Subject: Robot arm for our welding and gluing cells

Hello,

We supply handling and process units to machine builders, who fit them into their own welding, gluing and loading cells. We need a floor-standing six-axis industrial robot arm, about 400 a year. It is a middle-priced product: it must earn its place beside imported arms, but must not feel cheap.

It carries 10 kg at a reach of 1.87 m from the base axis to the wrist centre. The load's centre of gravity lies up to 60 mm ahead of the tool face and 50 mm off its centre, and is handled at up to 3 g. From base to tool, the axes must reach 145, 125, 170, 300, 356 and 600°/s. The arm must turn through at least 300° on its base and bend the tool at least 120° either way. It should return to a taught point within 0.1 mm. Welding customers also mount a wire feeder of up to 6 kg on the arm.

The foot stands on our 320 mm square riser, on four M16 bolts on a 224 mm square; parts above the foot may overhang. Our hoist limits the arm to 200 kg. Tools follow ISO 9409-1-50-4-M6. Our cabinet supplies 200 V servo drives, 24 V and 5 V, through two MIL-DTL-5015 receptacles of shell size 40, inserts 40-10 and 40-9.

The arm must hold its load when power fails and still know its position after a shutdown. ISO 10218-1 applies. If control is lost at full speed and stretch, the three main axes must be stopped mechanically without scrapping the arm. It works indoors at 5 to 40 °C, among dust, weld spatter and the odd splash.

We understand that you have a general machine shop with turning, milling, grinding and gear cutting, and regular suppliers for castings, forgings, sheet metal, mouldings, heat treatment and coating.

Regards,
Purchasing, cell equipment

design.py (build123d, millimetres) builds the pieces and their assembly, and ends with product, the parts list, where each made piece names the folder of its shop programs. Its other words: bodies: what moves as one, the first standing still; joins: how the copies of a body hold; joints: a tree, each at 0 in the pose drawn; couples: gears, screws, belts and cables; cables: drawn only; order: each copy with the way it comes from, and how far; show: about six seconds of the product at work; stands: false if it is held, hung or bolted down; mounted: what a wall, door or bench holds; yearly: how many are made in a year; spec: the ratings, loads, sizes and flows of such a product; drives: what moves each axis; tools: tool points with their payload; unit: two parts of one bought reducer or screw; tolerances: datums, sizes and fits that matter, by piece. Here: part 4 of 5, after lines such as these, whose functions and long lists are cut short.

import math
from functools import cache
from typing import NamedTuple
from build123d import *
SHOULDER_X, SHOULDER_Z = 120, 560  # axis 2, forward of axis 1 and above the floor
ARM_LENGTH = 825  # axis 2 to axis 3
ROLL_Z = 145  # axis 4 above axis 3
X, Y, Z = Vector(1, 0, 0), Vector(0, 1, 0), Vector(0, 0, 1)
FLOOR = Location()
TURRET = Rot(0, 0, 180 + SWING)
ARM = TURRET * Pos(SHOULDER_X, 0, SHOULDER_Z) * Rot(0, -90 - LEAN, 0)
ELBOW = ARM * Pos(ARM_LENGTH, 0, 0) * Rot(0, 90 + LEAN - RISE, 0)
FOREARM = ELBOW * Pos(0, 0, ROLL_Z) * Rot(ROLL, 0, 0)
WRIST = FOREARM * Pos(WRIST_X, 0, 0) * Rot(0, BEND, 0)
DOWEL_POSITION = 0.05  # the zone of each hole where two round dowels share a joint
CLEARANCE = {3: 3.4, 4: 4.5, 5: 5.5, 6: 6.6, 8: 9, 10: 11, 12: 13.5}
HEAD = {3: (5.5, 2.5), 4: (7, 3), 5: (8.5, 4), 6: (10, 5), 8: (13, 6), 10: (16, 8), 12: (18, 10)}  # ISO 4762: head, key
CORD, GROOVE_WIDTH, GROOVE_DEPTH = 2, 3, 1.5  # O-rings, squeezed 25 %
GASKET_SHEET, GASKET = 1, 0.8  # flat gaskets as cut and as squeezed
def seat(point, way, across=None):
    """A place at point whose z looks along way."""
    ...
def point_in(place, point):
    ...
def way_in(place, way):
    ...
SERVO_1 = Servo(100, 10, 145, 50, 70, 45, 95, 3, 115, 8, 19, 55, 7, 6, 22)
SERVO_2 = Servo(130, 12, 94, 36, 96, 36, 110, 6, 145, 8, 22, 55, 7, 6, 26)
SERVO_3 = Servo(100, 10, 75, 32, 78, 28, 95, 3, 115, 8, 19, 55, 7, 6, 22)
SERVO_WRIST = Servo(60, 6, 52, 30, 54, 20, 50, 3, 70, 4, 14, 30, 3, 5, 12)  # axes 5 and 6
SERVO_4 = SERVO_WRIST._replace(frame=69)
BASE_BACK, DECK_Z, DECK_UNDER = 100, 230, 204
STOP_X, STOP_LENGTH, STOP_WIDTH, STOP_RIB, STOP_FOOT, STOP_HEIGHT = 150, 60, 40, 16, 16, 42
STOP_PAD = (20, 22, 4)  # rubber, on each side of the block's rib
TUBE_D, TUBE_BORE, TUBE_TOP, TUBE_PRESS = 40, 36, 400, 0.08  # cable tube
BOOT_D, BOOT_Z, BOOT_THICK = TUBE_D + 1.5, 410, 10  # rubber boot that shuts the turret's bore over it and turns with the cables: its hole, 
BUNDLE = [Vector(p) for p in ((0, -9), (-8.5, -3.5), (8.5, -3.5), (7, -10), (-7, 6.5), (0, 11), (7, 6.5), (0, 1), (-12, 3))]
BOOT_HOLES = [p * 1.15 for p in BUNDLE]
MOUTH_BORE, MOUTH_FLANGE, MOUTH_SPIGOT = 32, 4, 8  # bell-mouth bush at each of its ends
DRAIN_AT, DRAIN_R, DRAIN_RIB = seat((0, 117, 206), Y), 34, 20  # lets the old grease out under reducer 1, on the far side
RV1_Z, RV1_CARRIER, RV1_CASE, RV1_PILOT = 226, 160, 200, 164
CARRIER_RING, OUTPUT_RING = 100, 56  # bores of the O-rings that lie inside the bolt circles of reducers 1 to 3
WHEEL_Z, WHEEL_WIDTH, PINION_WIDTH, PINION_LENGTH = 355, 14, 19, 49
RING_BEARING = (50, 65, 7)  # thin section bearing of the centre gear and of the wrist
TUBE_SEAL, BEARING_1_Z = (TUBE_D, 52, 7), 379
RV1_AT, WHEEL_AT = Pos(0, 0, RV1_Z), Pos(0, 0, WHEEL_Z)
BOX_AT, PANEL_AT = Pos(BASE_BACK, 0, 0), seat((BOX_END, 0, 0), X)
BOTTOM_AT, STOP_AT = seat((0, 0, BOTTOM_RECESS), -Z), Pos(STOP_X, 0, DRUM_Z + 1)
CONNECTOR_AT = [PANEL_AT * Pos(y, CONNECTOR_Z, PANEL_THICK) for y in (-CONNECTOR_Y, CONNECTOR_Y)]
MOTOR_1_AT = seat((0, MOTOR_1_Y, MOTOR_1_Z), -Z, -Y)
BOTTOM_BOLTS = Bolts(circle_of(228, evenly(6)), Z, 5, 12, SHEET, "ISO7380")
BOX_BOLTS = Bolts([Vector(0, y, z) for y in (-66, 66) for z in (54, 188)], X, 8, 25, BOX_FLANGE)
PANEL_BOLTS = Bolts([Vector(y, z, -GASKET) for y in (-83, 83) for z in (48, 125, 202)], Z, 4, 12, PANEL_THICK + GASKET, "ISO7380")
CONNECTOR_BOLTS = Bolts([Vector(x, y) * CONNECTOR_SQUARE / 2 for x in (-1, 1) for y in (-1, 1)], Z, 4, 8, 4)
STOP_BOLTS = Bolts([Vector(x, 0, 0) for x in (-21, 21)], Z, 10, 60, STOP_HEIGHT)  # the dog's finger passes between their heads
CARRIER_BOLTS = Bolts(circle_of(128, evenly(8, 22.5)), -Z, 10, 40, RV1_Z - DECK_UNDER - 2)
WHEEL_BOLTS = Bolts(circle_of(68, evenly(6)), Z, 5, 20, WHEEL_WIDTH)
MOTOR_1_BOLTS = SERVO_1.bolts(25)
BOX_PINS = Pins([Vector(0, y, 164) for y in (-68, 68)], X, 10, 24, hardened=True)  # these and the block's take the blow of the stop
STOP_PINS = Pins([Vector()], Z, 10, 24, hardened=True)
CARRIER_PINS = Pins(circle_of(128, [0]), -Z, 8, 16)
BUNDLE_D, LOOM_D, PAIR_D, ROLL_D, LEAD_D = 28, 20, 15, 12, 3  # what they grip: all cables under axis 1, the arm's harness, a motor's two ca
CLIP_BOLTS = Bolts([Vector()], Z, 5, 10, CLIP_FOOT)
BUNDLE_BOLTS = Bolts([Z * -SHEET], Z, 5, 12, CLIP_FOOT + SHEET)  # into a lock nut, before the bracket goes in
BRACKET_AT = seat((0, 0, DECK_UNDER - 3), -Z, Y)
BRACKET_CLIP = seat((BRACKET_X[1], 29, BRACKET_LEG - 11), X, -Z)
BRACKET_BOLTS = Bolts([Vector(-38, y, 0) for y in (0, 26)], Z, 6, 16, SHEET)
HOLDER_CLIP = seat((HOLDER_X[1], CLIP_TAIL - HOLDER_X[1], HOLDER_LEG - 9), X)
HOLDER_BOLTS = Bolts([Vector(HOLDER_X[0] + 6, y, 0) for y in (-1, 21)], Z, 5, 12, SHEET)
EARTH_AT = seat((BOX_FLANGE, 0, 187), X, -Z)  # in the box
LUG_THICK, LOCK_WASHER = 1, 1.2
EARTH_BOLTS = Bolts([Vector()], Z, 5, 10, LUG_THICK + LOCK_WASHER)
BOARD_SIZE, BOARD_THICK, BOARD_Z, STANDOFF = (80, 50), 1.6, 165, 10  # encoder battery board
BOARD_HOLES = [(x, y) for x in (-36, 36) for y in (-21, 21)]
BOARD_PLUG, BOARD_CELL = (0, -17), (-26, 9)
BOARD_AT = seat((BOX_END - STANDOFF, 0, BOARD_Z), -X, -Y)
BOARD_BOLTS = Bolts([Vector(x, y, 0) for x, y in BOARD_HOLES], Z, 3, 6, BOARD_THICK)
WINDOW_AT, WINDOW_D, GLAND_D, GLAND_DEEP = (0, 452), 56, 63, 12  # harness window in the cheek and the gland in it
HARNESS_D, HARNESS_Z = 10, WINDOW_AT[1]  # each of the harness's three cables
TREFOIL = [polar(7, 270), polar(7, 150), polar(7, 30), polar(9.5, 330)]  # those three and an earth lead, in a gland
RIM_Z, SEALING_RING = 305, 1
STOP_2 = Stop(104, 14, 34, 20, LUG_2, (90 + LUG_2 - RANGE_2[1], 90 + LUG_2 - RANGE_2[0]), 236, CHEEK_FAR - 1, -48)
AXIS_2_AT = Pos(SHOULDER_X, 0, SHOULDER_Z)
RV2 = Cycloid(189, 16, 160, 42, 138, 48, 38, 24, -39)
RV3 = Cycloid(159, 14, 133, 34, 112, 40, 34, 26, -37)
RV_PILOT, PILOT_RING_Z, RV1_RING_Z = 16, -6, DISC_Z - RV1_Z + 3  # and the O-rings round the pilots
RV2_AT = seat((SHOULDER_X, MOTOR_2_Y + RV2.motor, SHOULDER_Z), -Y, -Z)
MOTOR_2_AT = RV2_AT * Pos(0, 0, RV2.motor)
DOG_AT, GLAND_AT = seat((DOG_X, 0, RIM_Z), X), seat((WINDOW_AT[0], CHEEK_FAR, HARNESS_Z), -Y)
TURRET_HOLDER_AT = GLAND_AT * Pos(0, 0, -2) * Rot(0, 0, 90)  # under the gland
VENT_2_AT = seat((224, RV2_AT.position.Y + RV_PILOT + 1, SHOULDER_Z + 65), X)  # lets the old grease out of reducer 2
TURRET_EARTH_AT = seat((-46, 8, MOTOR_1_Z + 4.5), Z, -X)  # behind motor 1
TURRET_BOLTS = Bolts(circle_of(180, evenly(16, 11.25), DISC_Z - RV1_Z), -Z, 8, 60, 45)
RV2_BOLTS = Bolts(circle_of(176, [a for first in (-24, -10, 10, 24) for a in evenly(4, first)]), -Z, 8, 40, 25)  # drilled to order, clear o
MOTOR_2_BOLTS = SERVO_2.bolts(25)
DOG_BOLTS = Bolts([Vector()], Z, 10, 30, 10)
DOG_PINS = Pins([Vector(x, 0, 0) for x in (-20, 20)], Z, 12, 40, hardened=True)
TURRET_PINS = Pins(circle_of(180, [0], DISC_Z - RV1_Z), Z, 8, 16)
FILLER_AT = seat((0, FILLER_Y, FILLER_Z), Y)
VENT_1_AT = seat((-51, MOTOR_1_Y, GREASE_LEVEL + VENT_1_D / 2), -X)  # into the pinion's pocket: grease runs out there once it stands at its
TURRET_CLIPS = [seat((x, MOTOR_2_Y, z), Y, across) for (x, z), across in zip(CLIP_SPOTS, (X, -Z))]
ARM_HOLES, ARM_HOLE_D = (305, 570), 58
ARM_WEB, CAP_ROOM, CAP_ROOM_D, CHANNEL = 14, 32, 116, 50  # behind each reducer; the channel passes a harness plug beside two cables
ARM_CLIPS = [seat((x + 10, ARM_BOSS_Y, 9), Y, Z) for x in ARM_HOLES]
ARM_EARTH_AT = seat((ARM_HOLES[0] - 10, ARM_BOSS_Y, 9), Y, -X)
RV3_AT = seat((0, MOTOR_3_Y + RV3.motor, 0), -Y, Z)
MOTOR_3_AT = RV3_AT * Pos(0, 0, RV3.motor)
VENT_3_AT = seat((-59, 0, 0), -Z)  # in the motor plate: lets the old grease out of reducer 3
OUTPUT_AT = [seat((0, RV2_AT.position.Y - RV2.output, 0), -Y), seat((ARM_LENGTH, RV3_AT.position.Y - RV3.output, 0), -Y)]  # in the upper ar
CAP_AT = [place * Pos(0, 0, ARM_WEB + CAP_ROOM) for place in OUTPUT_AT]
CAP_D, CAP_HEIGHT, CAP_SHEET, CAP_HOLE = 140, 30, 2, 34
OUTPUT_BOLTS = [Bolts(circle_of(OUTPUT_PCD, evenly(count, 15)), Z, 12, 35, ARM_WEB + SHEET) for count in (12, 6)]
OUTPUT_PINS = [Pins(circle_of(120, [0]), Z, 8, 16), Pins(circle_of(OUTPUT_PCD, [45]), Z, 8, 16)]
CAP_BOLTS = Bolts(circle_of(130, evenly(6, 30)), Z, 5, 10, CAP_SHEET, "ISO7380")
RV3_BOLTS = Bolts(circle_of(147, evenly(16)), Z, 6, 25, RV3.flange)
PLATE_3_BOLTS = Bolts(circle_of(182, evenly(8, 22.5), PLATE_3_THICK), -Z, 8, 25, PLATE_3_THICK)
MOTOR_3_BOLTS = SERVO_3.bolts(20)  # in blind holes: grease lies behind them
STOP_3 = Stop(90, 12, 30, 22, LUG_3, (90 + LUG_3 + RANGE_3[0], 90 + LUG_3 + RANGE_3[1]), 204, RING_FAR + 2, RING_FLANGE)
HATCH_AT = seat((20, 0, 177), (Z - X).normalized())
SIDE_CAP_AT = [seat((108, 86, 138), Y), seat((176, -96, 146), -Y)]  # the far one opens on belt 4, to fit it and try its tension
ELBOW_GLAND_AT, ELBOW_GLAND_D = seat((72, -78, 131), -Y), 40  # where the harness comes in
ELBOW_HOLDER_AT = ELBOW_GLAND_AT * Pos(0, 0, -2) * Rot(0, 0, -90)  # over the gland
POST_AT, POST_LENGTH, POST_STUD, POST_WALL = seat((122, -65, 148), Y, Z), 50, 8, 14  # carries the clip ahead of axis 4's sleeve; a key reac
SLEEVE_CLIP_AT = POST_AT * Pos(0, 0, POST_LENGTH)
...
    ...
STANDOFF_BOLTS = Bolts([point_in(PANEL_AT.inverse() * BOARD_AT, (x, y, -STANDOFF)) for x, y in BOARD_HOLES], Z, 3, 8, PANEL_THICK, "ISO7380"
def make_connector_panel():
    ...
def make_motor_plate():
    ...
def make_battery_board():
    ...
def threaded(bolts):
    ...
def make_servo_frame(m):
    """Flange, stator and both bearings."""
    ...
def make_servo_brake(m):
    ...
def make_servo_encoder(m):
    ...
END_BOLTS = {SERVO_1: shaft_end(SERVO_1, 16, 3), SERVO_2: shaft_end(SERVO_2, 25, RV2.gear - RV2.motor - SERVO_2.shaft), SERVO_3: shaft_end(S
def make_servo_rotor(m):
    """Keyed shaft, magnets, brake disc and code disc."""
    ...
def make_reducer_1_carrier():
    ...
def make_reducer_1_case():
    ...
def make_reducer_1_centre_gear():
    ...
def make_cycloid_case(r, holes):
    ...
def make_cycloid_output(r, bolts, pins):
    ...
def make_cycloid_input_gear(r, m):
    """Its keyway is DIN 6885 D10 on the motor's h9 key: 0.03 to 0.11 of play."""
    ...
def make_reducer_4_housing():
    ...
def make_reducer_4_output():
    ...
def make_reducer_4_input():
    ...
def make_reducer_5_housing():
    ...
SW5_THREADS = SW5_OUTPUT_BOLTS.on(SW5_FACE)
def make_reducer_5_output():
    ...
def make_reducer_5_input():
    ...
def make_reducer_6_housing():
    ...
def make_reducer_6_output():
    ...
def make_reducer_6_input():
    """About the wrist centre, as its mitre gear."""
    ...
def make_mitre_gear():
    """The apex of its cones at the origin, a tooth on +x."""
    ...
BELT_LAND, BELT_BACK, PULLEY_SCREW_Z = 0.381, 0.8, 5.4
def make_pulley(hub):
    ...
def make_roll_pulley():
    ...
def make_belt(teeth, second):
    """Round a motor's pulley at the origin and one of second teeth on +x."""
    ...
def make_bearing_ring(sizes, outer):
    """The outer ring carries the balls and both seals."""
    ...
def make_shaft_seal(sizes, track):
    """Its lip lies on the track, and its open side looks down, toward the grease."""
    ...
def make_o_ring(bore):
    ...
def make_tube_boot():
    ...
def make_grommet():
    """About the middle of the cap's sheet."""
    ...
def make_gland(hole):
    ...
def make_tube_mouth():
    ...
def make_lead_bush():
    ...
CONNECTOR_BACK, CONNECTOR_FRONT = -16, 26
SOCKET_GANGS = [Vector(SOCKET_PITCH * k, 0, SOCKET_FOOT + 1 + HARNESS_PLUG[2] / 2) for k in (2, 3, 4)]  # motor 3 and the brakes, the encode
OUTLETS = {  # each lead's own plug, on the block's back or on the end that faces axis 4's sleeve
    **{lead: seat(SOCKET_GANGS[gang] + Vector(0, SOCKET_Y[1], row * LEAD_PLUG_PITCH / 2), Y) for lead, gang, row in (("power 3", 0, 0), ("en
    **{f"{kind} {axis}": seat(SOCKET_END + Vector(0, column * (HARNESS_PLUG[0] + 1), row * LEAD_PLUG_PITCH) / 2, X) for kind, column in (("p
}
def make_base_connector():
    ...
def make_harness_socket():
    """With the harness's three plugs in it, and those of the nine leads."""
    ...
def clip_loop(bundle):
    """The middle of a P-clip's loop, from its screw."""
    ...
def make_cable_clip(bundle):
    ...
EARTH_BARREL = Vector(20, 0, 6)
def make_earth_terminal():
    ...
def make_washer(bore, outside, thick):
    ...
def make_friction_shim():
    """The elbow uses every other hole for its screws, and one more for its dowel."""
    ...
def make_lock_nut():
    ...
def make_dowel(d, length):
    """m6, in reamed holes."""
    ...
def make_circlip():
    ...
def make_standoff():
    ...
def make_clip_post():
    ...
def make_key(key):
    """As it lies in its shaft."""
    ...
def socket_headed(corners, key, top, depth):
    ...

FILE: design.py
@cache
def make_screw(standard, d, length):
    shank = [(0, -length), (d, -length, 0.12 * d), (d, 0)]
    if standard == "ISO7380":
        return socket_headed(shank + [(1.9 * d, 0), (1.9 * d, 0.08 * d), (1.6 * d, 0.33 * d), (0.85 * d, 0.55 * d), (0, 0.55 * d)], 0.63 * d, 0.55 * d, 0.35 * d)
    head, key = HEAD[d]
    return socket_headed(shank + [(head, 0), (head, d, 0.1 * d), (0, d)], key, d, 0.55 * d)


def make_set_screw(d, length):
    return socket_headed([(0, -length), (d, -length, 0.2 * d), (d, 0, 0.1 * d), (0, 0)], d / 2, 0, 0.45 * length)


def make_grease_plug():
    return socket_headed([(0, -8), (10, -8, 0.7), (10, 0), (14, 0), (14, 3, 0.5), (0, 3)], 5, 3, 5)


# ================================================================ where the screws go: name, then body, and the places of the pattern
# Cap screws are of grade 12.9. Screws and set screws go in with thread locker, but earth screws on a lock washer and bare metal.
WRIST_MOTORS = [ELBOW * MOTOR_4_AT, FOREARM * MOTOR_5_AT, FOREARM * MOTOR_6_AT]
PULLEYS = [place * Pos(0, 0, SERVO_WRIST.shoulder) for place in WRIST_MOTORS] + [place * Pos(0, 0, STUB_SHOULDER) for place in (FOREARM * SW5_AT, WRIST * seat((0, FORK_Y, 0), Y))]
MITRES = [WRIST * BEVEL_5_AT, WRIST * BEVEL_6_AT]
SHOULDER_BLOCKS, ELBOW_BLOCKS = [TURRET * AXIS_2_AT * place for place in STOP_2.seats()], [ELBOW * place for place in STOP_3.seats()]
HOLDERS = {"turret": TURRET * TURRET_HOLDER_AT, "elbow": ELBOW * ELBOW_HOLDER_AT, "forearm": FOREARM * FORK_HOLDER_AT}
HOLDER_CLIPS = {body: place * HOLDER_CLIP for body, place in HOLDERS.items()}
EARTHS = {"base": BOX_AT * EARTH_AT, "turret": TURRET * TURRET_EARTH_AT, "upper arm": ARM * ARM_EARTH_AT, "elbow": ELBOW * ELBOW_EARTH_AT, "forearm": FOREARM * FORK_EARTH_AT}
SCREWS = {
    "Closing plate screw": ("base", BOTTOM_BOLTS, [BOTTOM_AT]),
    "Box screw": ("base", BOX_BOLTS, [BOX_AT]),
    "Panel screw": ("base", PANEL_BOLTS, [PANEL_AT]),
    "Connector screw": ("base", CONNECTOR_BOLTS, CONNECTOR_AT),
    "Standoff screw": ("base", STANDOFF_BOLTS, [PANEL_AT]),
    "Board screw": ("base", BOARD_BOLTS, [BOARD_AT]),
    **{f"{body.capitalize()} earth screw": (body, EARTH_BOLTS, [place]) for body, place in EARTHS.items()},
    "Bracket screw": ("base", BRACKET_BOLTS, [BRACKET_AT]),
    "Bundle clip screw": ("base", BUNDLE_BOLTS, [BRACKET_AT * BRACKET_CLIP]),
    **{f"{body.capitalize()} bracket screw": (body, HOLDER_BOLTS, [place]) for body, place in HOLDERS.items()},
    **{f"{body.capitalize()} clip screw": (body, BUNDLE_BOLTS, [place]) for body, place in HOLDER_CLIPS.items()},
    "Post screw": ("elbow", CLIP_BOLTS, [ELBOW * SLEEVE_CLIP_AT]),
    "Cable clip screw": ("turret", CLIP_BOLTS, [TURRET * place for place in TURRET_CLIPS]),
    "Stop screw": ("base", STOP_BOLTS, [STOP_AT]),
    "Carrier screw": ("base", CARRIER_BOLTS, [RV1_AT]),
    "Wheel screw": ("centre gear", WHEEL_BOLTS, [TURRET * WHEEL_AT]),
    "Turret screw": ("turret", TURRET_BOLTS, [TURRET * RV1_AT]),
    "Dog screw": ("turret", DOG_BOLTS, [TURRET * DOG_AT]),
    "Shoulder block screw": ("turret", STOP_2.bolts, SHOULDER_BLOCKS),
    "Elbow block screw": ("elbow", STOP_3.bolts, ELBOW_BLOCKS),
    "Motor 1 screw": ("turret", MOTOR_1_BOLTS, [TURRET * MOTOR_1_AT]),
    "Pinion screw": ("rotor 1", END_BOLTS[SERVO_1], [TURRET * MOTOR_1_AT]),
    "Reducer 2 screw": ("turret", RV2_BOLTS, [TURRET * RV2_AT]),
    "Motor 2 screw": ("turret", MOTOR_2_BOLTS, [TURRET * MOTOR_2_AT]),
    "Input gear 2 screw": ("rotor 2", END_BOLTS[SERVO_2], [TURRET * MOTOR_2_AT]),
    "Shoulder screw": ("upper arm", OUTPUT_BOLTS[0], [ARM * OUTPUT_AT[0]]),
    "Elbow screw": ("upper arm", OUTPUT_BOLTS[1], [ARM * OUTPUT_AT[1]]),
    "Harness clip screw": ("upper arm", CLIP_BOLTS, [ARM * place for place in ARM_CLIPS]),
    "Arm cap screw": ("upper arm", CAP_BOLTS, [ARM * place for place in CAP_AT]),
    "Elbow plate screw": ("elbow", PLATE_3_BOLTS, [ELBOW * MOTOR_3_AT]),
    "Reducer 3 screw": ("elbow", RV3_BOLTS, [ELBOW * RV3_AT]),
    "Motor 3 screw": ("elbow", MOTOR_3_BOLTS, [ELBOW * MOTOR_3_AT]),
    "Input gear 3 screw": ("rotor 3", END_BOLTS[SERVO_3], [ELBOW * MOTOR_3_AT]),
    "Reducer 4 screw": ("elbow", SW4_BOLTS, [ELBOW * SW4_AT]),
    "Roll pulley screw": ("input 4", ROLL_PULLEY_BOLTS, [ELBOW * SW4_AT]),
    "Motor 4 screw": ("elbow", SERVO_BOLTS, WRIST_MOTORS[:1]),
    "Plate 4 screw": ("elbow", MOTOR_4_BOLTS, WRIST_MOTORS[:1]),
    "Elbow cover screw": ("elbow", BACK_COVER_BOLTS, [ELBOW * HATCH_AT]),
    "Side cap screw": ("elbow", SIDE_CAP_BOLTS, [ELBOW * place for place in SIDE_CAP_AT]),
    "Socket screw": ("elbow", SOCKET_BOLTS, [ELBOW * SOCKET_AT]),
    "Elbow blanking screw": ("elbow", SIDE_BOLTS, [ELBOW]),
    "Front blanking screw": ("elbow", FRONT_BOLTS, [ELBOW]),
    "Collar screw": ("forearm", TUBE_BOLTS, [FOREARM * TUBE_AT]),
    "Forearm blanking screw": ("forearm", COLLAR_BOLTS, [FOREARM]),
    "Fork screw": ("forearm", FORK_BOLTS, [FOREARM]),
    "Lead clip screw": ("forearm", CLIP_BOLTS, [FOREARM * LEAD_CLIP_AT]),
    "Motor 5 screw": ("forearm", SERVO_BOLTS, WRIST_MOTORS[1:2]),
    "Plate 5 screw": ("forearm", MOTOR_56_BOLTS, WRIST_MOTORS[1:2]),
    "Motor 6 screw": ("forearm", SERVO_BOLTS, WRIST_MOTORS[2:]),
    "Plate 6 screw": ("forearm", MOTOR_56_BOLTS, WRIST_MOTORS[2:]),
    "Reducer 5 screw": ("forearm", CHEEK_BOLTS, [FOREARM * SW5_AT]),
    "Cartridge screw": ("forearm", CHEEK_BOLTS, [FOREARM * CARTRIDGE_AT]),
    "Cover screw": ("forearm", COVER_BOLTS, [FOREARM * place for place in SIDE_AT]),
    "Cover end screw": ("forearm", COVER_END_BOLTS, [FOREARM * place for place in SIDE_AT]),
    "Wrist screw": ("wrist", SW5_OUTPUT_BOLTS, [WRIST * SW5_OUTPUT_AT]),
    "Bevel shaft screw": ("bevel shaft", GEAR_BOLTS, MITRES[:1]),
    "Input 6 screw": ("input 6", GEAR_BOLTS, MITRES[1:]),
    "Nose screw": ("wrist", NOSE_BOLTS, [WRIST * SW6_AT]),
    "Flange screw": ("flange", TOOL_BOLTS, [WRIST * TOOL_AT]),
}
DOWELS = {  # body, pattern, its place, and the piece that it is pressed into
    "Box dowel": ("base", BOX_PINS, BOX_AT, "Base"),
    "Stop dowel": ("base", STOP_PINS, STOP_AT, "Connector box"),
    "Carrier dowel": ("base", CARRIER_PINS, RV1_AT, "Reducer 1 carrier"),
    "Turret dowel": ("turret", TURRET_PINS, TURRET * RV1_AT, "Reducer 1 case"),
    "Dog dowel": ("turret", DOG_PINS, TURRET * DOG_AT, "Turret"),
    "Shoulder dowel": ("upper arm", OUTPUT_PINS[0], ARM * OUTPUT_AT[0], "Reducer 2 output"),
    "Elbow dowel": ("upper arm", OUTPUT_PINS[1], ARM * OUTPUT_AT[1], "Reducer 3 output"),
    "Collar dowel": ("forearm", TUBE_PINS, FOREARM * TUBE_AT, "Forearm tube"),
    "Dowel": ("forearm", FORK_PINS, FOREARM, "Forearm tube"),
    "Wrist dowel": ("wrist", SW5_OUTPUT_PINS, WRIST * SW5_OUTPUT_AT, "Reducer 5 output"),
    "Flange dowel": ("flange", TOOL_PINS, WRIST * TOOL_AT, "Reducer 6 output"),
}


def screws(name):
    _, bolts, places = SCREWS[name]
    return [place * seat(p, bolts.way) * make_screw(bolts.standard, bolts.d, bolts.length) for place in places for p in bolts.heads]


def dowels(name):
    _, pins, place, _ = DOWELS[name]
    return [place * seat(p - pins.way * pins.length / 2, pins.way) * make_dowel(pins.d, pins.length) for p in pins.spots]


def each(places, piece):
    return [place * piece for place in places]


SQUEEZED = CORD / 2 - GROOVE_DEPTH  # an O-ring's middle, from its face
SUPPORT_AT = WRIST * seat((0, WRIST_Y - RING_BEARING[2], 0), Y)
RING_BEARINGS = [TURRET * Pos(0, 0, BEARING_1_Z), SUPPORT_AT]
SMALL_BEARINGS = [WRIST * seat((0, y, 0), Y) for y in (INNER_BEARING_Y, OUTER_BEARING_Y)]
PLUGS = [TURRET * place for place in (FILLER_AT, VENT_1_AT, VENT_2_AT)] + [ARM * place * Pos(0, 0, ARM_WEB) for place in OUTPUT_AT] + [WRIST * place for place in WRIST_PORTS] + [DRAIN_AT, ELBOW * MOTOR_3_AT * VENT_3_AT]
STOP_PADS = [STOP_AT * seat((0, s * STOP_RIB / 2, STOP_HEIGHT - STOP_PAD[1] / 2), Y * s) for s in (-1, 1)]
TUBE_MOUTHS = [seat((0, 0, DECK_UNDER), -Z), Pos(0, 0, TUBE_TOP)]
GROMMETS = [seat(point_in(place, Z * (CAP_HEIGHT + CAP_SHEET / 2)), way, Z) for place, way in zip(CAP_AT, (Y, -Y))]  # in the upper arm; z as the harness runs
RING_BORES = {
    "Carrier O-ring": CARRIER_RING, "Shoulder O-ring": OUTPUT_RING, "Elbow O-ring": OUTPUT_RING, "Motor O-ring": SERVO_2.pilot + 9, "Pilot O-ring": SERVO_1.pilot - 2 * CORD,
    **{f"Reducer {k} O-ring": round(d - 2 * GROOVE_DEPTH) for k, d in enumerate((RV1_PILOT, RV2.body_d, RV3.body_d), 1)},
}

if __name__ == "__main__":
    assembly = Compound(children=[
        FLOOR * make_base(),  # Base-1
        BOTTOM_AT * make_closing_plate(),  # Closing plate-1
        BOX_AT * make_connector_box(),  # Connector box-1
        PANEL_AT * Pos(0, 0, -GASKET) * make_panel_gasket(),  # Panel gasket-1
        PANEL_AT * make_connector_panel(),  # Connector panel-1
        CONNECTOR_AT[0] * make_base_connector(),  # Power connector-1
        CONNECTOR_AT[1] * make_base_connector(),  # Encoder connector-1
        *each([BOARD_AT * Pos(x, y) for x, y in BOARD_HOLES], make_standoff()),  # Standoff
        BOARD_AT * make_battery_board(),  # Battery board-1
        *each(EARTHS.values(), make_earth_terminal()),  # Earth terminal
        *each([place * Pos(0, 0, LUG_THICK) for place in EARTHS.values()], make_washer(5.1, 9.2, LOCK_WASHER)),  # Earth washer
        BRACKET_AT * make_cable_bracket(),  # Cable bracket-1
        BRACKET_AT * BRACKET_CLIP * make_cable_clip(BUNDLE_D),  # Bundle clip-1
        BRACKET_AT * BRACKET_CLIP * seat(BUNDLE_BOLTS.spots[0], -Z) * make_lock_nut(),  # Bundle clip nut-1
        STOP_AT * make_stop_block(),  # Stop block-1
        *each(STOP_PADS, make_stop_pad()),  # Stop pad
        *each(SHOULDER_BLOCKS, make_shoulder_crush_block()),  # Shoulder crush block
        *each(ELBOW_BLOCKS, make_elbow_crush_block()),  # Elbow crush block
        Pos(0, 0, DECK_UNDER) * make_cable_tube(),  # Cable tube-1
        *each(TUBE_MOUTHS, make_tube_mouth()),  # Tube mouth
        TURRET * Pos(0, 0, BOOT_Z) * make_tube_boot(),  # Tube boot-1
        RV1_AT * Pos(0, 0, -SQUEEZED) * make_o_ring(RING_BORES["Carrier O-ring"]),  # Carrier O-ring-1
        RV1_AT * make_reducer_1_carrier(),  # Reducer 1 carrier-1
        TURRET * RV1_AT * make_reducer_1_case(),  # Reducer 1 case-1
        RV1_AT * Pos(0, 0, RV1_RING_Z) * make_o_ring(RING_BORES["Reducer 1 O-ring"]),  # Reducer 1 O-ring-1
        TURRET * RV1_AT * make_reducer_1_centre_gear(),  # Reducer 1 centre gear-1
        TURRET * WHEEL_AT * make_centre_wheel(),  # Centre wheel-1
        *each(RING_BEARINGS, make_bearing_ring(RING_BEARING, True)),  # Thin bearing outer ring
        *each(RING_BEARINGS, make_bearing_ring(RING_BEARING, False)),  # Thin bearing inner ring
        TURRET * make_turret(),  # Turret-1
        TURRET * Pos(0, 0, BEARING_1_Z + RING_BEARING[2] + 2) * make_shaft_seal(TUBE_SEAL, TUBE_D),  # Tube seal-1
        TURRET * DOG_AT * make_stop_dog(),  # Stop dog-1
        *each([TURRET * place for place in TURRET_CLIPS], make_cable_clip(PAIR_D)),  # Cable clip
        TURRET * GLAND_AT * make_gland(GLAND_D),  # Harness gland-1
        *each(PLUGS, make_washer(10.2, 14, SEALING_RING)),  # Sealing ring
        *each([place * Pos(0, 0, SEALING_RING) for place in PLUGS[:-1]], make_grease_plug()),  # Grease plug
        PLUGS[-1] * Pos(0, 0, SEALING_RING) * make_grease_plug(),  # Black grease plug-1
        *each([place * Pos(0, 0, SERVO_1.pilot_height - SQUEEZED) for place in (TURRET * MOTOR_1_AT, ELBOW * MOTOR_3_AT)], make_o_ring(RING_BORES["Pilot O-ring"])),  # Pilot O-ring
        TURRET * MOTOR_1_AT * make_servo_frame(SERVO_1),  # Motor 1 stator-1
        TURRET * MOTOR_1_AT * make_servo_brake(SERVO_1),  # Motor 1 brake-1
        TURRET * MOTOR_1_AT * make_servo_encoder(SERVO_1),  # Motor 1 encoder-1
        TURRET * MOTOR_1_AT * make_servo_rotor(SERVO_1),  # Motor 1 rotor-1
        TURRET * MOTOR_1_AT * Pos(0, 0, SERVO_1.shoulder) * make_pinion(),  # Pinion-1
        TURRET * MOTOR_1_AT * Pos(0, 0, SERVO_1.shoulder + PINION_LENGTH) * make_washer(CLEARANCE[6], 24, 2),  # Pinion washer-1
        TURRET * RV2_AT * make_cycloid_case(RV2, threaded(RV2_BOLTS)),  # Reducer 2 case-1
        TURRET * RV2_AT * Pos(0, 0, PILOT_RING_Z) * make_o_ring(RING_BORES["Reducer 2 O-ring"]),  # Reducer 2 O-ring-1
        ARM * OUTPUT_AT[0] * Pos(0, 0, -RV2.output) * make_cycloid_output(RV2, OUTPUT_BOLTS[0], OUTPUT_PINS[0]),  # Reducer 2 output-1
        TURRET * RV2_AT * make_cycloid_input_gear(RV2, SERVO_2),  # Reducer 2 input gear-1
        TURRET * MOTOR_2_AT * Pos(0, 0, -SQUEEZED) * make_o_ring(RING_BORES["Motor O-ring"]),  # Motor O-ring-1
        TURRET * MOTOR_2_AT * make_servo_frame(SERVO_2),  # Motor 2 stator-1
        TURRET * MOTOR_2_AT * make_servo_brake(SERVO_2),  # Motor 2 brake-1
        TURRET * MOTOR_2_AT * make_servo_encoder(SERVO_2),  # Motor 2 encoder-1
        TURRET * MOTOR_2_AT * make_servo_rotor(SERVO_2),  # Motor 2 rotor-1
        ARM * OUTPUT_AT[0] * Pos(0, 0, SQUEEZED) * make_o_ring(RING_BORES["Shoulder O-ring"]),  # Shoulder O-ring-1
        ARM * make_upper_arm(),  # Upper arm-1
        *each([ARM * place * Pos(0, 0, ARM_WEB) for place in OUTPUT_AT], make_clamp_ring()),  # Clamp ring
        *each([ARM * place for place in OUTPUT_AT], make_friction_shim()),  # Friction shim
        *each([ARM * place for place in ARM_CLIPS] + [HOLDER_CLIPS["turret"], HOLDER_CLIPS["elbow"]], make_cable_clip(LOOM_D)),  # Harness clip
        *each([HOLDER_CLIPS["forearm"], ELBOW * SLEEVE_CLIP_AT], make_cable_clip(ROLL_D)),  # Roll clip
        *each(HOLDERS.values(), make_clip_bracket()),  # Clip bracket
        *each([place * seat(BUNDLE_BOLTS.spots[0], -Z) for place in HOLDER_CLIPS.values()], make_lock_nut()),  # Clip nut
        ELBOW * POST_AT * make_clip_post(),  # Clip post-1
        *each([ARM * place for place in CAP_AT], make_arm_cap()),  # Arm cap
        *each([ARM * place for place in GROMMETS], make_grommet()),  # Grommet
        ARM * OUTPUT_AT[1] * Pos(0, 0, SQUEEZED) * make_o_ring(RING_BORES["Elbow O-ring"]),  # Elbow O-ring-1
        ELBOW * RV3_AT * make_cycloid_case(RV3, RV3_BOLTS.cleared("")._replace(kind="recess", depth=RV3.flange)),  # Reducer 3 case-1
        ELBOW * RV3_AT * Pos(0, 0, PILOT_RING_Z) * make_o_ring(RING_BORES["Reducer 3 O-ring"]),  # Reducer 3 O-ring-1
        ARM * OUTPUT_AT[1] * Pos(0, 0, -RV3.output) * make_cycloid_output(RV3, OUTPUT_BOLTS[1], OUTPUT_PINS[1]),  # Reducer 3 output-1
        ELBOW * RV3_AT * make_cycloid_input_gear(RV3, SERVO_3),  # Reducer 3 input gear-1
        ELBOW * MOTOR_3_AT * make_elbow_motor_plate(),  # Elbow motor plate-1
        ELBOW * MOTOR_3_AT * make_servo_frame(SERVO_3),  # Motor 3 stator-1
        ELBOW * MOTOR_3_AT * make_servo_brake(SERVO_3),  # Motor 3 brake-1
        ELBOW * MOTOR_3_AT * make_servo_encoder(SERVO_3),  # Motor 3 encoder-1
        ELBOW * MOTOR_3_AT * make_servo_rotor(SERVO_3),  # Motor 3 rotor-1
        ELBOW * make_elbow_housing(),  # Elbow housing-1

        ELBOW * HATCH_AT * make_hatch_gasket(),  # Hatch gasket-1
        ELBOW * HATCH_AT * make_elbow_cover(),  # Elbow cover-1
        *each([ELBOW * place for place in SIDE_CAP_AT], make_side_cap()),  # Side cap
        ELBOW * ELBOW_GLAND_AT * Rot(0, 0, -120) * make_gland(ELBOW_GLAND_D),  # Elbow gland-1
        ELBOW * SOCKET_AT * make_harness_socket(),  # Harness socket-1
        ELBOW * BUSH_AT * make_lead_bush(),  # Lead bush-1
        *each(WRIST_MOTORS, make_motor_plate()),  # Motor plate
        WRIST_MOTORS[0] * make_servo_frame(SERVO_4),  # Motor 4 stator-1
        WRIST_MOTORS[0] * make_servo_brake(SERVO_4),  # Motor 4 brake-1
        WRIST_MOTORS[0] * make_servo_encoder(SERVO_4),  # Motor 4 encoder-1
        WRIST_MOTORS[0] * make_servo_rotor(SERVO_4),  # Motor 4 rotor-1
        *each(WRIST_MOTORS[1:], make_servo_frame(SERVO_WRIST)),  # Wrist motor stator
        *each(WRIST_MOTORS[1:], make_servo_brake(SERVO_WRIST)),  # Wrist motor brake
        *each(WRIST_MOTORS[1:], make_servo_encoder(SERVO_WRIST)),  # Wrist motor encoder
        *each(WRIST_MOTORS[1:], make_servo_rotor(SERVO_WRIST)),  # Wrist motor rotor
        *each(PULLEYS[:3], make_pulley(MOTOR_HUB)),  # Motor pulley
        *each(PULLEYS[3:], make_pulley(PULLEY_HUB)),  # Pulley
        *each([place * seat((0, SERVO_WRIST.shaft_d / 2 + 5, PULLEY_SCREW_Z), Y) for place in PULLEYS], make_set_screw(4, 5)),  # Pulley set screw
        WRIST_MOTORS[0] * make_belt(BELT_TEETH[4], ROLL_PULLEY_TEETH),  # Belt 4-1
        WRIST_MOTORS[1] * Rot(0, 0, 180) * make_belt(BELT_TEETH[5], PULLEY_TEETH),  # Belt 5-1
        WRIST_MOTORS[2] * Rot(0, 0, 180) * make_belt(BELT_TEETH[6], PULLEY_TEETH),  # Belt 6-1
        ELBOW * SW4_AT * make_roll_pulley(),  # Roll pulley-1
        ELBOW * SW4_AT * make_reducer_4_housing(),  # Reducer 4 housing-1
        FOREARM * TUBE_AT * Pos(0, 0, -SW4_OUTPUT) * make_reducer_4_output(),  # Reducer 4 output-1
        ELBOW * SW4_AT * make_reducer_4_input(),  # Reducer 4 input-1
        FOREARM * TUBE_AT * make_roll_sleeve(),  # Roll sleeve-1
        FOREARM * make_forearm_tube(),  # Forearm tube-1
        FOREARM * make_wrist_fork(),  # Wrist fork-1
        FOREARM * LEAD_CLIP_AT * make_cable_clip(LEAD_D),  # Lead clip-1
        *each([FOREARM * place for place in SIDE_AT], make_cover_gasket()),  # Cover gasket
        *each([FOREARM * place for place in SIDE_AT], make_forearm_cover()),  # Forearm cover
        FOREARM * SW5_AT * make_reducer_5_housing(),  # Reducer 5 housing-1
        WRIST * seat((0, -FORK_Y, 0), -Y) * make_reducer_5_output(),  # Reducer 5 output-1
        FOREARM * SW5_AT * make_reducer_5_input(),  # Reducer 5 input-1
        WRIST * make_wrist_housing(),  # Wrist housing-1
        WRIST * seat((0, WRIST_SEAL_Y, 0), Y) * make_shaft_seal(WRIST_SEAL, WRIST_TRACK),  # Wrist seal-1
        FOREARM * CARTRIDGE_AT * make_bevel_cartridge(),  # Bevel cartridge-1
        FOREARM * CARTRIDGE_AT * Pos(0, 0, SHAFT_SEAL_Y - FORK_Y) * make_shaft_seal(SHAFT_SEAL, SEAL_TRACK[0]),  # Shaft seal-1
        *each(SMALL_BEARINGS, make_bearing_ring(SMALL_BEARING, True)),  # Shaft bearing outer ring
        *each(SMALL_BEARINGS, make_bearing_ring(SMALL_BEARING, False)),  # Shaft bearing inner ring
        MITRES[0] * make_bevel_shaft(),  # Bevel shaft-1
        MITRES[0] * Pos(0, 0, CIRCLIP_Y) * make_circlip(),  # Circlip-1
        MITRES[0] * make_key(PULLEY_KEY),  # Key-1
        *each(MITRES, make_key(GEAR_KEY)),  # Gear key
        *each([place * Pos(0, 0, BEVEL_BACK) for place in MITRES], make_washer(BEVEL_BORE, 16, SHIM)),  # Gear shim
        *each(MITRES, make_mitre_gear()),  # Mitre gear
        *each([place * Pos(0, 0, BEVEL_FACE - GEAR_WASHER) for place in MITRES], make_washer(4.3, 14, GEAR_WASHER)),  # Gear washer
        WRIST * SW6_AT * make_reducer_6_housing(),  # Reducer 6 housing-1
        WRIST * SW6_AT * make_reducer_6_output(),  # Reducer 6 output-1
        MITRES[1] * make_reducer_6_input(),  # Reducer 6 input-1
        WRIST * TOOL_AT * make_tool_flange(),  # Tool flange-1
        *dowels("Box dowel"),  # Box dowel
        *dowels("Stop dowel"),  # Stop dowel
        *dowels("Carrier dowel"),  # Carrier dowel
        *dowels("Turret dowel"),  # Turret dowel
        *dowels("Dog dowel"),  # Dog dowel
        *dowels("Shoulder dowel"),  # Shoulder dowel
        *dowels("Elbow dowel"),  # Elbow dowel
        *dowels("Collar dowel"),  # Collar dowel
        *dowels("Dowel"),  # Dowel
        *dowels("Wrist dowel"),  # Wrist dowel
        *dowels("Flange dowel"),  # Flange dowel
        *screws("Closing plate screw"),  # Closing plate screw
        *screws("Box screw"),  # Box screw
        *screws("Panel screw"),  # Panel screw
        *screws("Connector screw"),  # Connector screw
        *screws("Standoff screw"),  # Standoff screw
        *screws("Board screw"),  # Board screw
        *screws("Base earth screw"),  # Base earth screw
        *screws("Turret earth screw"),  # Turret earth screw
        *screws("Upper arm earth screw"),  # Upper arm earth screw
        *screws("Elbow earth screw"),  # Elbow earth screw
        *screws("Forearm earth screw"),  # Forearm earth screw
        *screws("Bracket screw"),  # Bracket screw
        *screws("Bundle clip screw"),  # Bundle clip screw
        *screws("Turret bracket screw"),  # Turret bracket screw
        *screws("Elbow bracket screw"),  # Elbow bracket screw
        *screws("Forearm bracket screw"),  # Forearm bracket screw
        *screws("Turret clip screw"),  # Turret clip screw
        *screws("Elbow clip screw"),  # Elbow clip screw
        *screws("Forearm clip screw"),  # Forearm clip screw
        *screws("Post screw"),  # Post screw
        *screws("Cable clip screw"),  # Cable clip screw
        *screws("Stop screw"),  # Stop screw
        *screws("Carrier screw"),  # Carrier screw
        *screws("Wheel screw"),  # Wheel screw
        *screws("Turret screw"),  # Turret screw
        *screws("Dog screw"),  # Dog screw
        *screws("Shoulder block screw"),  # Shoulder block screw
        *screws("Elbow block screw"),  # Elbow block screw
        *screws("Motor 1 screw"),  # Motor 1 screw
        *screws("Pinion screw"),  # Pinion screw
        *screws("Reducer 2 screw"),  # Reducer 2 screw
        *screws("Motor 2 screw"),  # Motor 2 screw
        *screws("Input gear 2 screw"),  # Input gear 2 screw
        *screws("Shoulder screw"),  # Shoulder screw
        *screws("Elbow screw"),  # Elbow screw
        *screws("Harness clip screw"),  # Harness clip screw
        *screws("Arm cap screw"),  # Arm cap screw
        *screws("Elbow plate screw"),  # Elbow plate screw
        *screws("Reducer 3 screw"),  # Reducer 3 screw
        *screws("Motor 3 screw"),  # Motor 3 screw
        *screws("Input gear 3 screw"),  # Input gear 3 screw
        *screws("Reducer 4 screw"),  # Reducer 4 screw
        *screws("Roll pulley screw"),  # Roll pulley screw
        *screws("Motor 4 screw"),  # Motor 4 screw
        *screws("Plate 4 screw"),  # Plate 4 screw
        *screws("Elbow cover screw"),  # Elbow cover screw
        *screws("Side cap screw"),  # Side cap screw
        *screws("Socket screw"),  # Socket screw
        *screws("Elbow blanking screw"),  # Elbow blanking screw
        *screws("Front blanking screw"),  # Front blanking screw
        *screws("Collar screw"),  # Collar screw
        *screws("Forearm blanking screw"),  # Forearm blanking screw
        *screws("Fork screw"),  # Fork screw
        *screws("Lead clip screw"),  # Lead clip screw
        *screws("Motor 5 screw"),  # Motor 5 screw
        *screws("Plate 5 screw"),  # Plate 5 screw
        *screws("Motor 6 screw"),  # Motor 6 screw
        *screws("Plate 6 screw"),  # Plate 6 screw
        *screws("Reducer 5 screw"),  # Reducer 5 screw
        *screws("Cartridge screw"),  # Cartridge screw
        *screws("Cover screw"),  # Cover screw
        *screws("Cover end screw"),  # Cover end screw
        *screws("Wrist screw"),  # Wrist screw
        *screws("Bevel shaft screw"),  # Bevel shaft screw
        *screws("Input 6 screw"),  # Input 6 screw
        *screws("Nose screw"),  # Nose screw
        *screws("Flange screw"),  # Flange screw
    ])


# ================================================================ the product
WHITE, BLACK = "#e2e2dc paint", "#262626 paint"
BRIGHT_SCREWS = ("Dog screw", "Reducer 2 screw", "Side cap screw", "Elbow cover screw", "Arm cap screw", "Cover screw", "Forearm blanking screw", *(f"{body.capitalize()} earth screw" for body in EARTHS))


def made(name, material, finish, **more):
    return {name: {"folder": name.lower().replace(" ", "_"), "material": material, "finish": finish, **more}}


def bought(name, what, material, finish, grams, threads=(), **more):
    return {name: {"bought": what, "material": material, "finish": finish, "grams": grams, **({"threads": threads} if threads else {}), **more}}


def servo(name, what, brake, m, grams):
    what, threads = f"AC servo motor {m.square} frame, 200 V {what}, sealed shaft {m.shaft_d} x {m.shaft}, with 24 V brake of {brake} N m, angled plugs, and a thermal protector that is read through its 17 bit absolute encoder", END_BOLTS[m].threads() if m in END_BOLTS else ()
    return {
        **bought(f"{name} stator", what, "aluminium", BLACK, round(0.5 * grams)),
        **bought(f"{name} brake", what, "steel", BLACK, round(0.22 * grams)),
        **bought(f"{name} encoder", what, "aluminium", BLACK, round(0.06 * grams)),
        **bought(f"{name} rotor", what, "steel", "bright steel", round(0.22 * grams), threads),
    }


def unit(what, *parts):
    """parts: name, finish, grams and the screws that it takes."""
    return {k: v for name, finish, grams, bolts in parts for k, v in bought(name, what, "alloy steel", finish, grams, bolts.threads() if bolts else ()).items()}


def dowel_as_sold(pins):
    if not pins.hardened:
        return {"bought": f"ISO2338 {pins.d}x{pins.length}"}
    grams = round(7.85e-3 * math.pi * pins.d ** 2 / 4 * pins.length)
    return {"bought": f"hardened dowel pin {pins.d} m6 x {pins.length}, steel, ISO 8734", "material": "hardened steel, 60 HRC", "finish": "ground steel", "grams": grams}


def close_holes(pins, side, face):
    """The holes of a pair of dowels on that side of their joint; face: a point on it."""
    holes = [p + pins.way * side * pins.length / 4 for p in pins.spots]
    return {"datums": [face, *holes], "features": [{"at": p, "size": "H7", "position": DOWEL_POSITION} for p in holes]}


def thread(d, pitch, start, end, male=False):
    return [{"male": male, "d": d, "pitch": pitch, "from": start, "to": end}]


PULLEY_THREAD = thread(4, 0.7, (0, 7, PULLEY_SCREW_Z), (0, 12.5, PULLEY_SCREW_Z))


def names(name, *numbers):
    """Copies by number; of a screw or a dowel, all of them."""
    count = len(SCREWS[name][1].spots) * len(SCREWS[name][2]) if name in SCREWS else len(DOWELS[name][1].spots) if name in DOWELS else 1
    return [f"{name}-{k}" for k in numbers or range(1, count + 1)]


def first(*pieces):
    return [f"{name}-1" for name in pieces]


def motor(name, k=1):
    return [f"{name} {part}-{k}" for part in ("stator", "brake", "encoder")]


def pulley(k):
    return [f"Motor pulley-{k}" if k <= 3 else f"Pulley-{k - 3}", f"Pulley set screw-{k}"]


def mitre(k):
    return [f"{name}-{k}" for name in ("Gear shim", "Gear key", "Mitre gear", "Gear washer")]


def plugs(*numbers):
    return names("Sealing ring", *numbers) + [f"Grease plug-{k}" if k < len(PLUGS) else "Black grease plug-1" for k in numbers]


def bearing(name, k):
    return [f"{name} outer ring-{k}", f"{name} inner ring-{k}"]


BODIES = {
    "base": first("Base"),
    "turret": first("Turret", "Reducer 1 case", "Thin bearing outer ring", "Tube seal", "Stop dog", "Reducer 2 case", "Motor O-ring", "Pilot O-ring", "Reducer 1 O-ring", "Reducer 2 O-ring", "Harness gland", "Tube boot")
    + plugs(1, 2, 3) + names("Cable clip", 1, 2) + names("Shoulder crush block", 1, 2) + motor("Motor 1") + motor("Motor 2"),
    "centre gear": first("Reducer 1 centre gear", "Centre wheel", "Thin bearing inner ring"),
    "rotor 1": first("Motor 1 rotor", "Pinion", "Pinion washer"),
    "upper arm": first("Upper arm", "Reducer 2 output", "Reducer 3 output", "Shoulder O-ring", "Elbow O-ring") + [copy for name in ("Clamp ring", "Friction shim", "Harness clip", "Arm cap", "Grommet") for copy in names(name, 1, 2)] + plugs(4, 5),
    "rotor 2": first("Motor 2 rotor", "Reducer 2 input gear"),
    "elbow": first("Elbow housing", "Elbow motor plate", "Reducer 3 case", "Hatch gasket", "Elbow cover", "Elbow gland", "Lead bush", "Clip post", "Harness socket", "Motor plate", "Belt 4", "Reducer 4 housing", "Reducer 3 O-ring")
    + plugs(9) + names("Pilot O-ring", 2) + names("Roll clip", 2) + names("Side cap", 1, 2) + names("Elbow crush block", 1, 2) + motor("Motor 3") + motor("Motor 4"),
    "rotor 3": first("Motor 3 rotor", "Reducer 3 input gear"),
    "input 4": first("Reducer 4 input", "Roll pulley"),
    "rotor 4": first("Motor 4 rotor") + pulley(1),
    "forearm": first("Forearm tube", "Wrist fork", "Lead clip", "Reducer 4 output", "Roll sleeve", "Reducer 5 housing", "Bevel cartridge", "Shaft seal", "Belt 5", "Belt 6") + names("Cover gasket", 1, 2) + names("Forearm cover", 1, 2) + names("Motor plate", 2, 3)
    + motor("Wrist motor", 1) + motor("Wrist motor", 2) + names("Thin bearing inner ring", 2) + names("Shaft bearing outer ring", 1, 2),
    "input 5": first("Reducer 5 input") + pulley(4),
    "rotor 5": names("Wrist motor rotor", 1) + pulley(2),
    "wrist": first("Wrist housing", "Wrist seal", "Reducer 5 output", "Reducer 6 housing") + names("Thin bearing outer ring", 2) + plugs(6, 7),
    "input 6": first("Reducer 6 input") + mitre(2),
    "bevel shaft": first("Bevel shaft", "Circlip", "Key") + mitre(1) + pulley(5) + names("Shaft bearing inner ring", 1, 2),
    "rotor 6": names("Wrist motor rotor", 2) + pulley(3),
    "flange": first("Tool flange", "Reducer 6 output"),
}
for name, (body, *_) in {**SCREWS, **DOWELS}.items():
    BODIES[body] += names(name)
for k, body in enumerate(EARTHS, 1):
    BODIES[body] += names("Earth terminal", k) + names("Earth washer", k)
HELD = {body: [f"Clip bracket-{k}", clip, f"Clip nut-{k}"] for k, (body, clip) in enumerate(zip(HOLDERS, ("Harness clip-3", "Harness clip-4", "Roll clip-1")), 1)}
for body, copies in HELD.items():
    BODIES[body] += copies


def hinge(name, on, moves, place, way=Z, span=None):
    return {"name": name, "type": "hinge", "on": on, "moves": moves, "at": place.position, "axis": way_in(place, way), **({"range": span} if span else {})}


def put(copies, place=None, way=Z, travel=40):
    return {"put": copies, **({"from": way_in(place, way), "travel": travel} if place else {})}


def drive_in(name):
    """A step for each pattern of these screws."""
    _, bolts, places = SCREWS[name]
    count = len(bolts.spots)
    return [put(names(name)[k * count:(k + 1) * count], place, bolts.way, bolts.length + 2) for k, place in enumerate(places)]


def press_in(name):
    _, pins, place, _ = DOWELS[name]
    return put(names(name), place, pins.way, pins.length / 2 + 2)


def fit_mitre(k):
    shim, key, gear, washer = ([copy] for copy in mitre(k))
    place = MITRES[k - 1]
    return [put(shim, place, -Z, 15), put(key, place, X, 5), put(gear, place, -Z, 20), put(washer, place, -Z, 5), *drive_in(("Bevel shaft screw", "Input 6 screw")[k - 1])]


def fit_plug(k):
    return [put([copy], PLUGS[k - 1], Z, 12) for copy in plugs(k)]


def fit_earth(body):
    k = list(EARTHS).index(body) + 1
    return [put(names(name, k), EARTHS[body], Z, 10) for name in ("Earth terminal", "Earth washer")] + drive_in(f"{body.capitalize()} earth screw")


def fit_holder(body):
    """The clip is closed round its cables on the bracket, and that is screwed down."""
    (bracket, clip, nut), title = HELD[body], body.capitalize()
    steps = [put([bracket]), put([clip], HOLDERS[body], X, 10), *drive_in(f"{title} clip screw"), put([nut], HOLDERS[body], -X, 10)]
    return [{"group": f"{body} clip", "steps": steps}, put([f"@{body} clip"], HOLDERS[body], Z, 10), *drive_in(f"{title} bracket screw")]


def slip_on(belt):
    return {"put": first(belt), "in_place": "wound"}


def fit_pulley(k):
    return [put(pulley(k)[:1], PULLEYS[k - 1], Z, 30), put(pulley(k)[1:], PULLEYS[k - 1], Y, 8)]


def wrist_drive(k, name, copy):
    """A small motor with its pulley and plate, built on the bench."""
    steps = [put(motor(name, copy) + names(f"{name} rotor", copy)), *fit_pulley(k), put(names("Motor plate", k), WRIST_MOTORS[k - 1], Z, 35), *drive_in(f"Motor {k + 3} screw")]
    return {"group": f"drive {k + 3}", "steps": steps}


def lay(body, place, point, way):
    return [body, point_in(place, point), way_in(place, Vector(way).normalized())]


def plug(body, place, m, kind):
    tip, way = m.lead(kind)
    return lay(body, place, tip, -way)


def cable(d, *points, finish="black rubber"):
    return {"d": d, "finish": finish, "through": list(points)}


CLAMPED = point_in(BRACKET_AT * BRACKET_CLIP, clip_loop(BUNDLE_D))
SLACK = [  # from the window, through the clip and round the slack loop: point and way
    (Vector(88, CLAMPED.Y, 84), (-1, 0, -0.35)), (CLAMPED, (-1, 0, 0)), (Vector(-38, CLAMPED.Y, CLAMPED.Z - 8), (-1, 0, 0)), (Vector(-82, -2, CLAMPED.Z + 36), (0, 0, 1)), (Vector(-41, 0, 148), (1, 0, 0.5)), (Z * (DECK_UNDER - MOUTH_FLANGE), (0, 0, 1)),
]


def from_base(connector, offset, k):
    """Cable k of the bundle, from a base connector to the top of the cable tube."""
    spot = point_in(TURRET, BUNDLE[k])
    loop = [lay("base", seat(point, Vector(way), Y.cross(Vector(way))), spot, Z) for point, way in SLACK]
    return [lay("base", CONNECTOR_AT[connector], (*offset, CONNECTOR_BACK), -Z), *loop, lay("turret", TURRET, BOOT_HOLES[k] + Z * BOOT_Z, Z)]


def in_clip(k, offset):
    return lay("turret", TURRET * TURRET_CLIPS[k], clip_loop(PAIR_D) + X * offset, -Y)


def outlet(lead):
    """A lead leaves its plug on the harness socket."""
    return lay("elbow", ELBOW * SOCKET_AT * OUTLETS[lead], Z * LEAD_PLUG[0], Z)


def in_elbow(x, y, z, way):
    return lay("elbow", ELBOW, (x, y, z), way)


def to_motor_3(k, kind):
    hole, socket = point_in(BUSH_AT, BUSH_HOLES[k]), point_in(MOTOR_3_AT, SERVO_3.lead(kind)[0])
    return [in_elbow(*hole + Z * 3, -Z), in_elbow(*hole - Z * 18, -Z), in_elbow(socket.X, hole.Y + 34, socket.Z, Y), plug("elbow", ELBOW * MOTOR_3_AT, SERVO_3, kind)]


def in_fork(x, y, z, way):
    return lay("forearm", FOREARM, (SEAM_X + x, y, z), way)


ROLL_LEADS = {"power 5": (-2.5, -2.5), "encoder 5": (2, -2.5), "power 6": (-2.5, 2.5), "encoder 6": (2, 2.5), "earth": (4.5, 0)}  # y and z of each in its bundle
ROLL_SLACK = [  # in the forearm, from the sleeve over a wave of slack to the fork's clip: point and way
    (X * (TUBE_AT.position.X + TUBE_WEB), X), (Vector(303, 0, 30), X + Z * 3), (Vector(344, 0, 61), X), (Vector(390, 0, 6), -Z), (Vector(436, 0, -48), X), (Vector(482, 0, -26), X + Z),
    (point_in(FORK_HOLDER_AT * HOLDER_CLIP, clip_loop(ROLL_D)), X),
]


def through_roll(lead):
    """From the elbow's clip to the fork's."""
    spot = Vector(ROLL_LEADS[lead])
    clip, sleeve = point_in(SLEEVE_CLIP_AT, clip_loop(ROLL_D)), Vector(SLEEVE_END, 0, ROLL_Z)
    return [lay("elbow", ELBOW * seat(point, X), spot, Z) for point in (clip, sleeve)] + [lay("forearm", FOREARM * seat(point, way, Y), spot, Z) for point, way in ROLL_SLACK]


LOOP = 40  # bend radius of the arm's harness
ROW = [Vector(), X * -10.5, X * 10.5, Vector(5.25, -4.5)]  # its cables side by side, in the channels
GRIPPED = [p * 0.8 for p in TREFOIL]  # and squeezed in a clip
CHANNEL_Y = [place.position.Y + HARNESS_D for place in CAP_AT]
SHOULDER_LOOP = Vector(SHOULDER_X - WINDOW_AT[0], 0, SHOULDER_Z - HARNESS_Z)
ELBOW_LOOP = Vector(ELBOW_GLAND_AT.position.X, 0, ELBOW_GLAND_AT.position.Z)
LOOP_Y = GROMMETS[0].position.Y
HARNESS_WAY = [  # body, a place whose z runs along the harness, and how its cables lie there
    ("turret", TURRET * GLAND_AT * Pos(0, 0, -GLAND_DEEP), TREFOIL),
    ("turret", TURRET * seat(point_in(TURRET_HOLDER_AT * HOLDER_CLIP, clip_loop(LOOM_D)), -Y), GRIPPED),
    ("turret", TURRET * seat((WINDOW_AT[0], LOOP_Y, HARNESS_Z), -Y), TREFOIL),
    ("turret", TURRET * seat(Vector(WINDOW_AT[0], LOOP_Y - 70, HARNESS_Z) + SHOULDER_LOOP / 2, SHOULDER_LOOP, Y), TREFOIL),
    ("upper arm", ARM * GROMMETS[0], TREFOIL),
    *[("upper arm", ARM * seat((x, CHANNEL_Y[0], 0), X, Z), ROW) for x in (LOOP, 130)],
    *[("upper arm", ARM * seat(point_in(place, clip_loop(LOOM_D)), X, Z), GRIPPED) for place in ARM_CLIPS],
    *[("upper arm", ARM * seat((ARM_LENGTH - x, CHANNEL_Y[1], 0), X, Z), ROW) for x in (130, LOOP)],
    ("upper arm", ARM * GROMMETS[1], TREFOIL),
    ("elbow", ELBOW * seat(ELBOW_LOOP / 2 + Vector(-48, GROMMETS[1].position.Y - 86, 30), ELBOW_LOOP, ELBOW_LOOP.cross(Y)), TREFOIL),
    ("elbow", ELBOW * seat(ELBOW_LOOP + Y * GROMMETS[1].position.Y, Y, -X), TREFOIL),
    ("elbow", ELBOW * seat(point_in(ELBOW_HOLDER_AT * HOLDER_CLIP, clip_loop(LOOM_D)), Y, -X), GRIPPED),
    ("elbow", ELBOW * seat(point_in(ELBOW_GLAND_AT, Z * -GLAND_DEEP * 2 / 3), Y, -X), TREFOIL),
]
HARNESS = [[lay(body, place, pattern[k], Z) for body, place, pattern in HARNESS_WAY] for k in range(4)]


def harness(k, connector, offset, gang):
    return cable(HARNESS_D, *from_base(connector, offset, k), *HARNESS[k], lay("elbow", ELBOW * SOCKET_AT, SOCKET_GANGS[gang] + Y * (SOCKET_Y[0] - HARNESS_PLUG[1]), Y))


BATTERY_LEAD = [lay("base", BOARD_AT, (*BOARD_PLUG, BOARD_THICK + 7), Z), lay("base", FLOOR, (138, 20, 126), (0, 0.6, -1)), lay("base", CONNECTOR_AT[1], (0, 14, CONNECTOR_BACK), Z)]
EARTH_LEADS = {
    "base": [lay("base", CONNECTOR_AT[0], (14, 12, CONNECTOR_BACK), -Z)],
    "turret": [*from_base(0, (0, 17), 8), *[lay("turret", TURRET, point, way) for point, way in (((-42, 6, 440), -X), ((-66, 8, 440), -X), ((-77, 8, 429), -Z))]],
    "upper arm": [*from_base(0, (-14, 12), 3), *HARNESS[3][:7]],
    "elbow": [lay("upper arm", EARTHS["upper arm"], EARTH_BARREL, X), lay("upper arm", ARM, (ARM_HOLES[0] - 46, -118, 4), Y), lay("upper arm", ARM, (ARM_HOLES[0] - 20, -108, -4), (1, -0.2, 0)), *HARNESS[3][7:]],
    "forearm": [
        outlet("earth"), in_elbow(94, 22, 125, X), in_elbow(104, 12, 128, -Y), in_elbow(115, -2, 130.5, X), *through_roll("earth"), in_fork(15, 8, 21, (1, 0, 1)), in_fork(49, 0, 47, (1, -0.6, 0.1)),
        in_fork(90, -32, 45, X), in_fork(128, -30, 43, (1, 0, -0.2)), in_fork(147, -46, 29, (0.3, -1, -0.4)), lay("forearm", FOREARM * LEAD_CLIP_AT, clip_loop(LEAD_D), -Y),
    ],
}

product = {
    "name": "Six-axis industrial robot arm, 10 kg, 1.87 m reach",
    "yearly": 400,
    "stands": False,
    "mounted": ["Base-1"],
    "pieces": {
        **made("Base", "cast iron", BLACK),
        **made("Closing plate", "mild steel S235", BLACK),
        **made("Connector box", "aluminium A356", BLACK),
        **made("Connector panel", "mild steel S235", BLACK),
        **made("Panel gasket", "rubber NBR", "black rubber"),
        **made("Battery board", "FR4", "green plastic"),
        **made("Cable bracket", "mild steel S235", "zinc steel"),
        **made("Clip bracket", "mild steel S235", "zinc steel"),
        **made("Stop block", "steel C45", "blackened steel"),
        **made("Stop pad", "rubber NBR", "black rubber"),
        **made("Shoulder crush block", "aluminium 1050-H14", "aluminium"),
        **made("Elbow crush block", "aluminium 1050-H14", "aluminium"),
        **made("Cable tube", "steel C45", "blackened steel"),
        **made("Centre wheel", "case-hardening steel 16MnCr5", "steel"),
        **made("Pinion", "case-hardening steel 16MnCr5", "steel"),
        **made("Turret", "ductile iron", WHITE),
        **made("Stop dog", "structural steel S355", WHITE),
        **made("Upper arm", "aluminium A356", WHITE, inside="#303030 paint"),  # the foundry's primer stays in the hollow
        **made("Clamp ring", "structural steel S355", "blackened steel"),
        **made("Arm cap", "aluminium 3003-H14", WHITE),
        **made("Elbow motor plate", "aluminium 6061-T6", "#4a4a48 paint"),
        **made("Elbow housing", "aluminium A356", WHITE),
        **made("Hatch gasket", "rubber NBR", "black rubber"),
        **made("Elbow cover", "aluminium A356", WHITE),
        **made("Side cap", "aluminium 6061-T6", WHITE),
        **made("Motor plate", "mild steel S235", "zinc steel"),
        **made("Roll sleeve", "acetal (POM)", "white plastic"),
        **made("Forearm tube", "aluminium A356", WHITE),
        **made("Wrist fork", "aluminium A356", WHITE),
        **made("Cover gasket", "rubber NBR", "black rubber"),
        **made("Forearm cover", "aluminium A356", WHITE),
        **made("Wrist housing", "aluminium A356", WHITE),
        **made("Bevel cartridge", "aluminium 7075-T6", "aluminium"),
        **made("Bevel shaft", "alloy steel 42CrMo4", "steel"),
        **made("Tool flange", "steel C45", "blackened steel"),
        **servo("Motor 1", "1.5 kW, 4.77 N m, 3000 rpm", 8, SERVO_1, 7500),
        **servo("Motor 2", "2 kW, 9.55 N m, 2000 rpm (3000 at most)", 16, SERVO_2, 9000),
        **servo("Motor 3", "1 kW, 3.18 N m, 3000 rpm (5000 at most)", 8, SERVO_3, 4500),
        **servo("Motor 4", "400 W, 1.27 N m, 3000 rpm (5000 at most)", 1.5, SERVO_4, 1650),
        **servo("Wrist motor", "200 W, 0.64 N m, 3000 rpm (5000 at most)", 1.3, SERVO_WRIST, 1300),
        **unit("hollow cycloidal reducer, 200 mm, 45 to 1, 412 N m, with centre gear and crossed roller main bearing for 2500 N m of tilt", ("Reducer 1 case", BLACK, 4900, None), ("Reducer 1 carrier", "steel", 6300, CARRIER_BOLTS), ("Reducer 1 centre gear", "bright steel", 1300, WHEEL_BOLTS.on(Pos(0, 0, WHEEL_Z - RV1_Z)))),
        **unit("cycloidal reducer RV 80, 141 to 1, 784 N m, with input gear", ("Reducer 2 case", "blackened steel", 3300, RV2_BOLTS), ("Reducer 2 output", "steel", 5700, OUTPUT_BOLTS[0].on(Pos(0, 0, RV2.output))), ("Reducer 2 input gear", "bright steel", 380, None)),
        **unit("cycloidal reducer RV 42, 126 to 1, 412 N m, with input gear", ("Reducer 3 case", "blackened steel", 2100, None), ("Reducer 3 output", "steel", 3500, OUTPUT_BOLTS[1].on(Pos(0, 0, RV3.output))), ("Reducer 3 input gear", "bright steel", 260, None)),
        **unit("strain wave reducer, hollow unit 32, 50 to 1, 76 N m, bore 36, crossed roller bearing for 580 N m of tilt", ("Reducer 4 housing", "grey steel", 3060, None), ("Reducer 4 output", "bright steel", 900, TUBE_BOLTS.on(Pos(0, 0, SW4_OUTPUT))), ("Reducer 4 input", "bright steel", 400, ROLL_PULLEY_BOLTS)),
        **unit("strain wave reducer, flat unit 20 with input shaft, 80 to 1, 28 N m", ("Reducer 5 housing", "grey steel", 420, None), ("Reducer 5 output", "bright steel", 210, SW5_THREADS), ("Reducer 5 input", "bright steel", 80, None)),
        **unit("strain wave reducer, unit 17 with input shaft, 50 to 1, 16 N m", ("Reducer 6 housing", "blackened steel", 620, None), ("Reducer 6 output", "blackened steel", 260, TOOL_BOLTS.on(Pos(0, 0, SW6_OUTPUT))), ("Reducer 6 input", "bright steel", 100, GEAR_BOLTS)),
        **bought("Mitre gear", "mitre bevel gear, module 1.5, 20 teeth, bore 10, keyway 3, hardened", "alloy steel", "steel", 35),
        **bought("Pulley", "timing pulley HTD 3M, 30 teeth, 9 mm belt, bore 14, keyway", "aluminium 6061", "aluminium", 20, PULLEY_THREAD),
        **bought("Motor pulley", "timing pulley HTD 3M, 30 teeth, 9 mm belt, bore 14, keyway, long hub", "aluminium 6061", "aluminium", 25, PULLEY_THREAD),
        **bought("Roll pulley", "timing pulley HTD 3M, 60 teeth, 9 mm belt, bore 36, hub recessed 54 H7, six holes", "aluminium 6061", "aluminium", 62),
        **{k: v for axis, teeth in BELT_TEETH.items() for k, v in bought(f"Belt {axis}", f"timing belt round-tooth 3 mm, 9 wide, endless, {BELT_PITCH * teeth} long, {teeth} teeth", "rubber", "black rubber", round(0.06 * teeth), flexible=True).items()},
        **bought("Thin bearing outer ring", "ball bearing 6810 2RS, 50 x 65 x 7, 6.1 kN", "bearing steel", "bright steel", 30),
        **bought("Thin bearing inner ring", "ball bearing 6810 2RS, 50 x 65 x 7, 6.1 kN", "bearing steel", "bright steel", 22),
        "Shaft bearing outer ring": {"bought": "BEARING 6802"},
        "Shaft bearing inner ring": {"bought": "BEARING 6802"},
        **bought("Tube seal", "rotary shaft seal 40 x 52 x 7, type A, nbr", "rubber NBR", "black rubber", 9),
        **bought("Shaft seal", "rotary shaft seal 15 x 22 x 5, type A, fkm", "rubber FKM", "black rubber", 2),
        **bought("Wrist seal", "rotary shaft seal 50 x 60 x 7, type A, nbr", "rubber NBR", "black rubber", 9),

        **{name: {"bought": f"ORING {bore}x{CORD}"} for name, bore in RING_BORES.items()},
        **bought("Grommet", "split grommet for a 34 mm hole, 2 mm panel, gripping three 10 mm cables and a 3 mm lead", "rubber", "black rubber", 9),
        **bought("Harness gland", "split push-in cable entry for a 63 mm hole, gripping three 10 mm cables and a 3 mm lead", "rubber", "black rubber", 38),
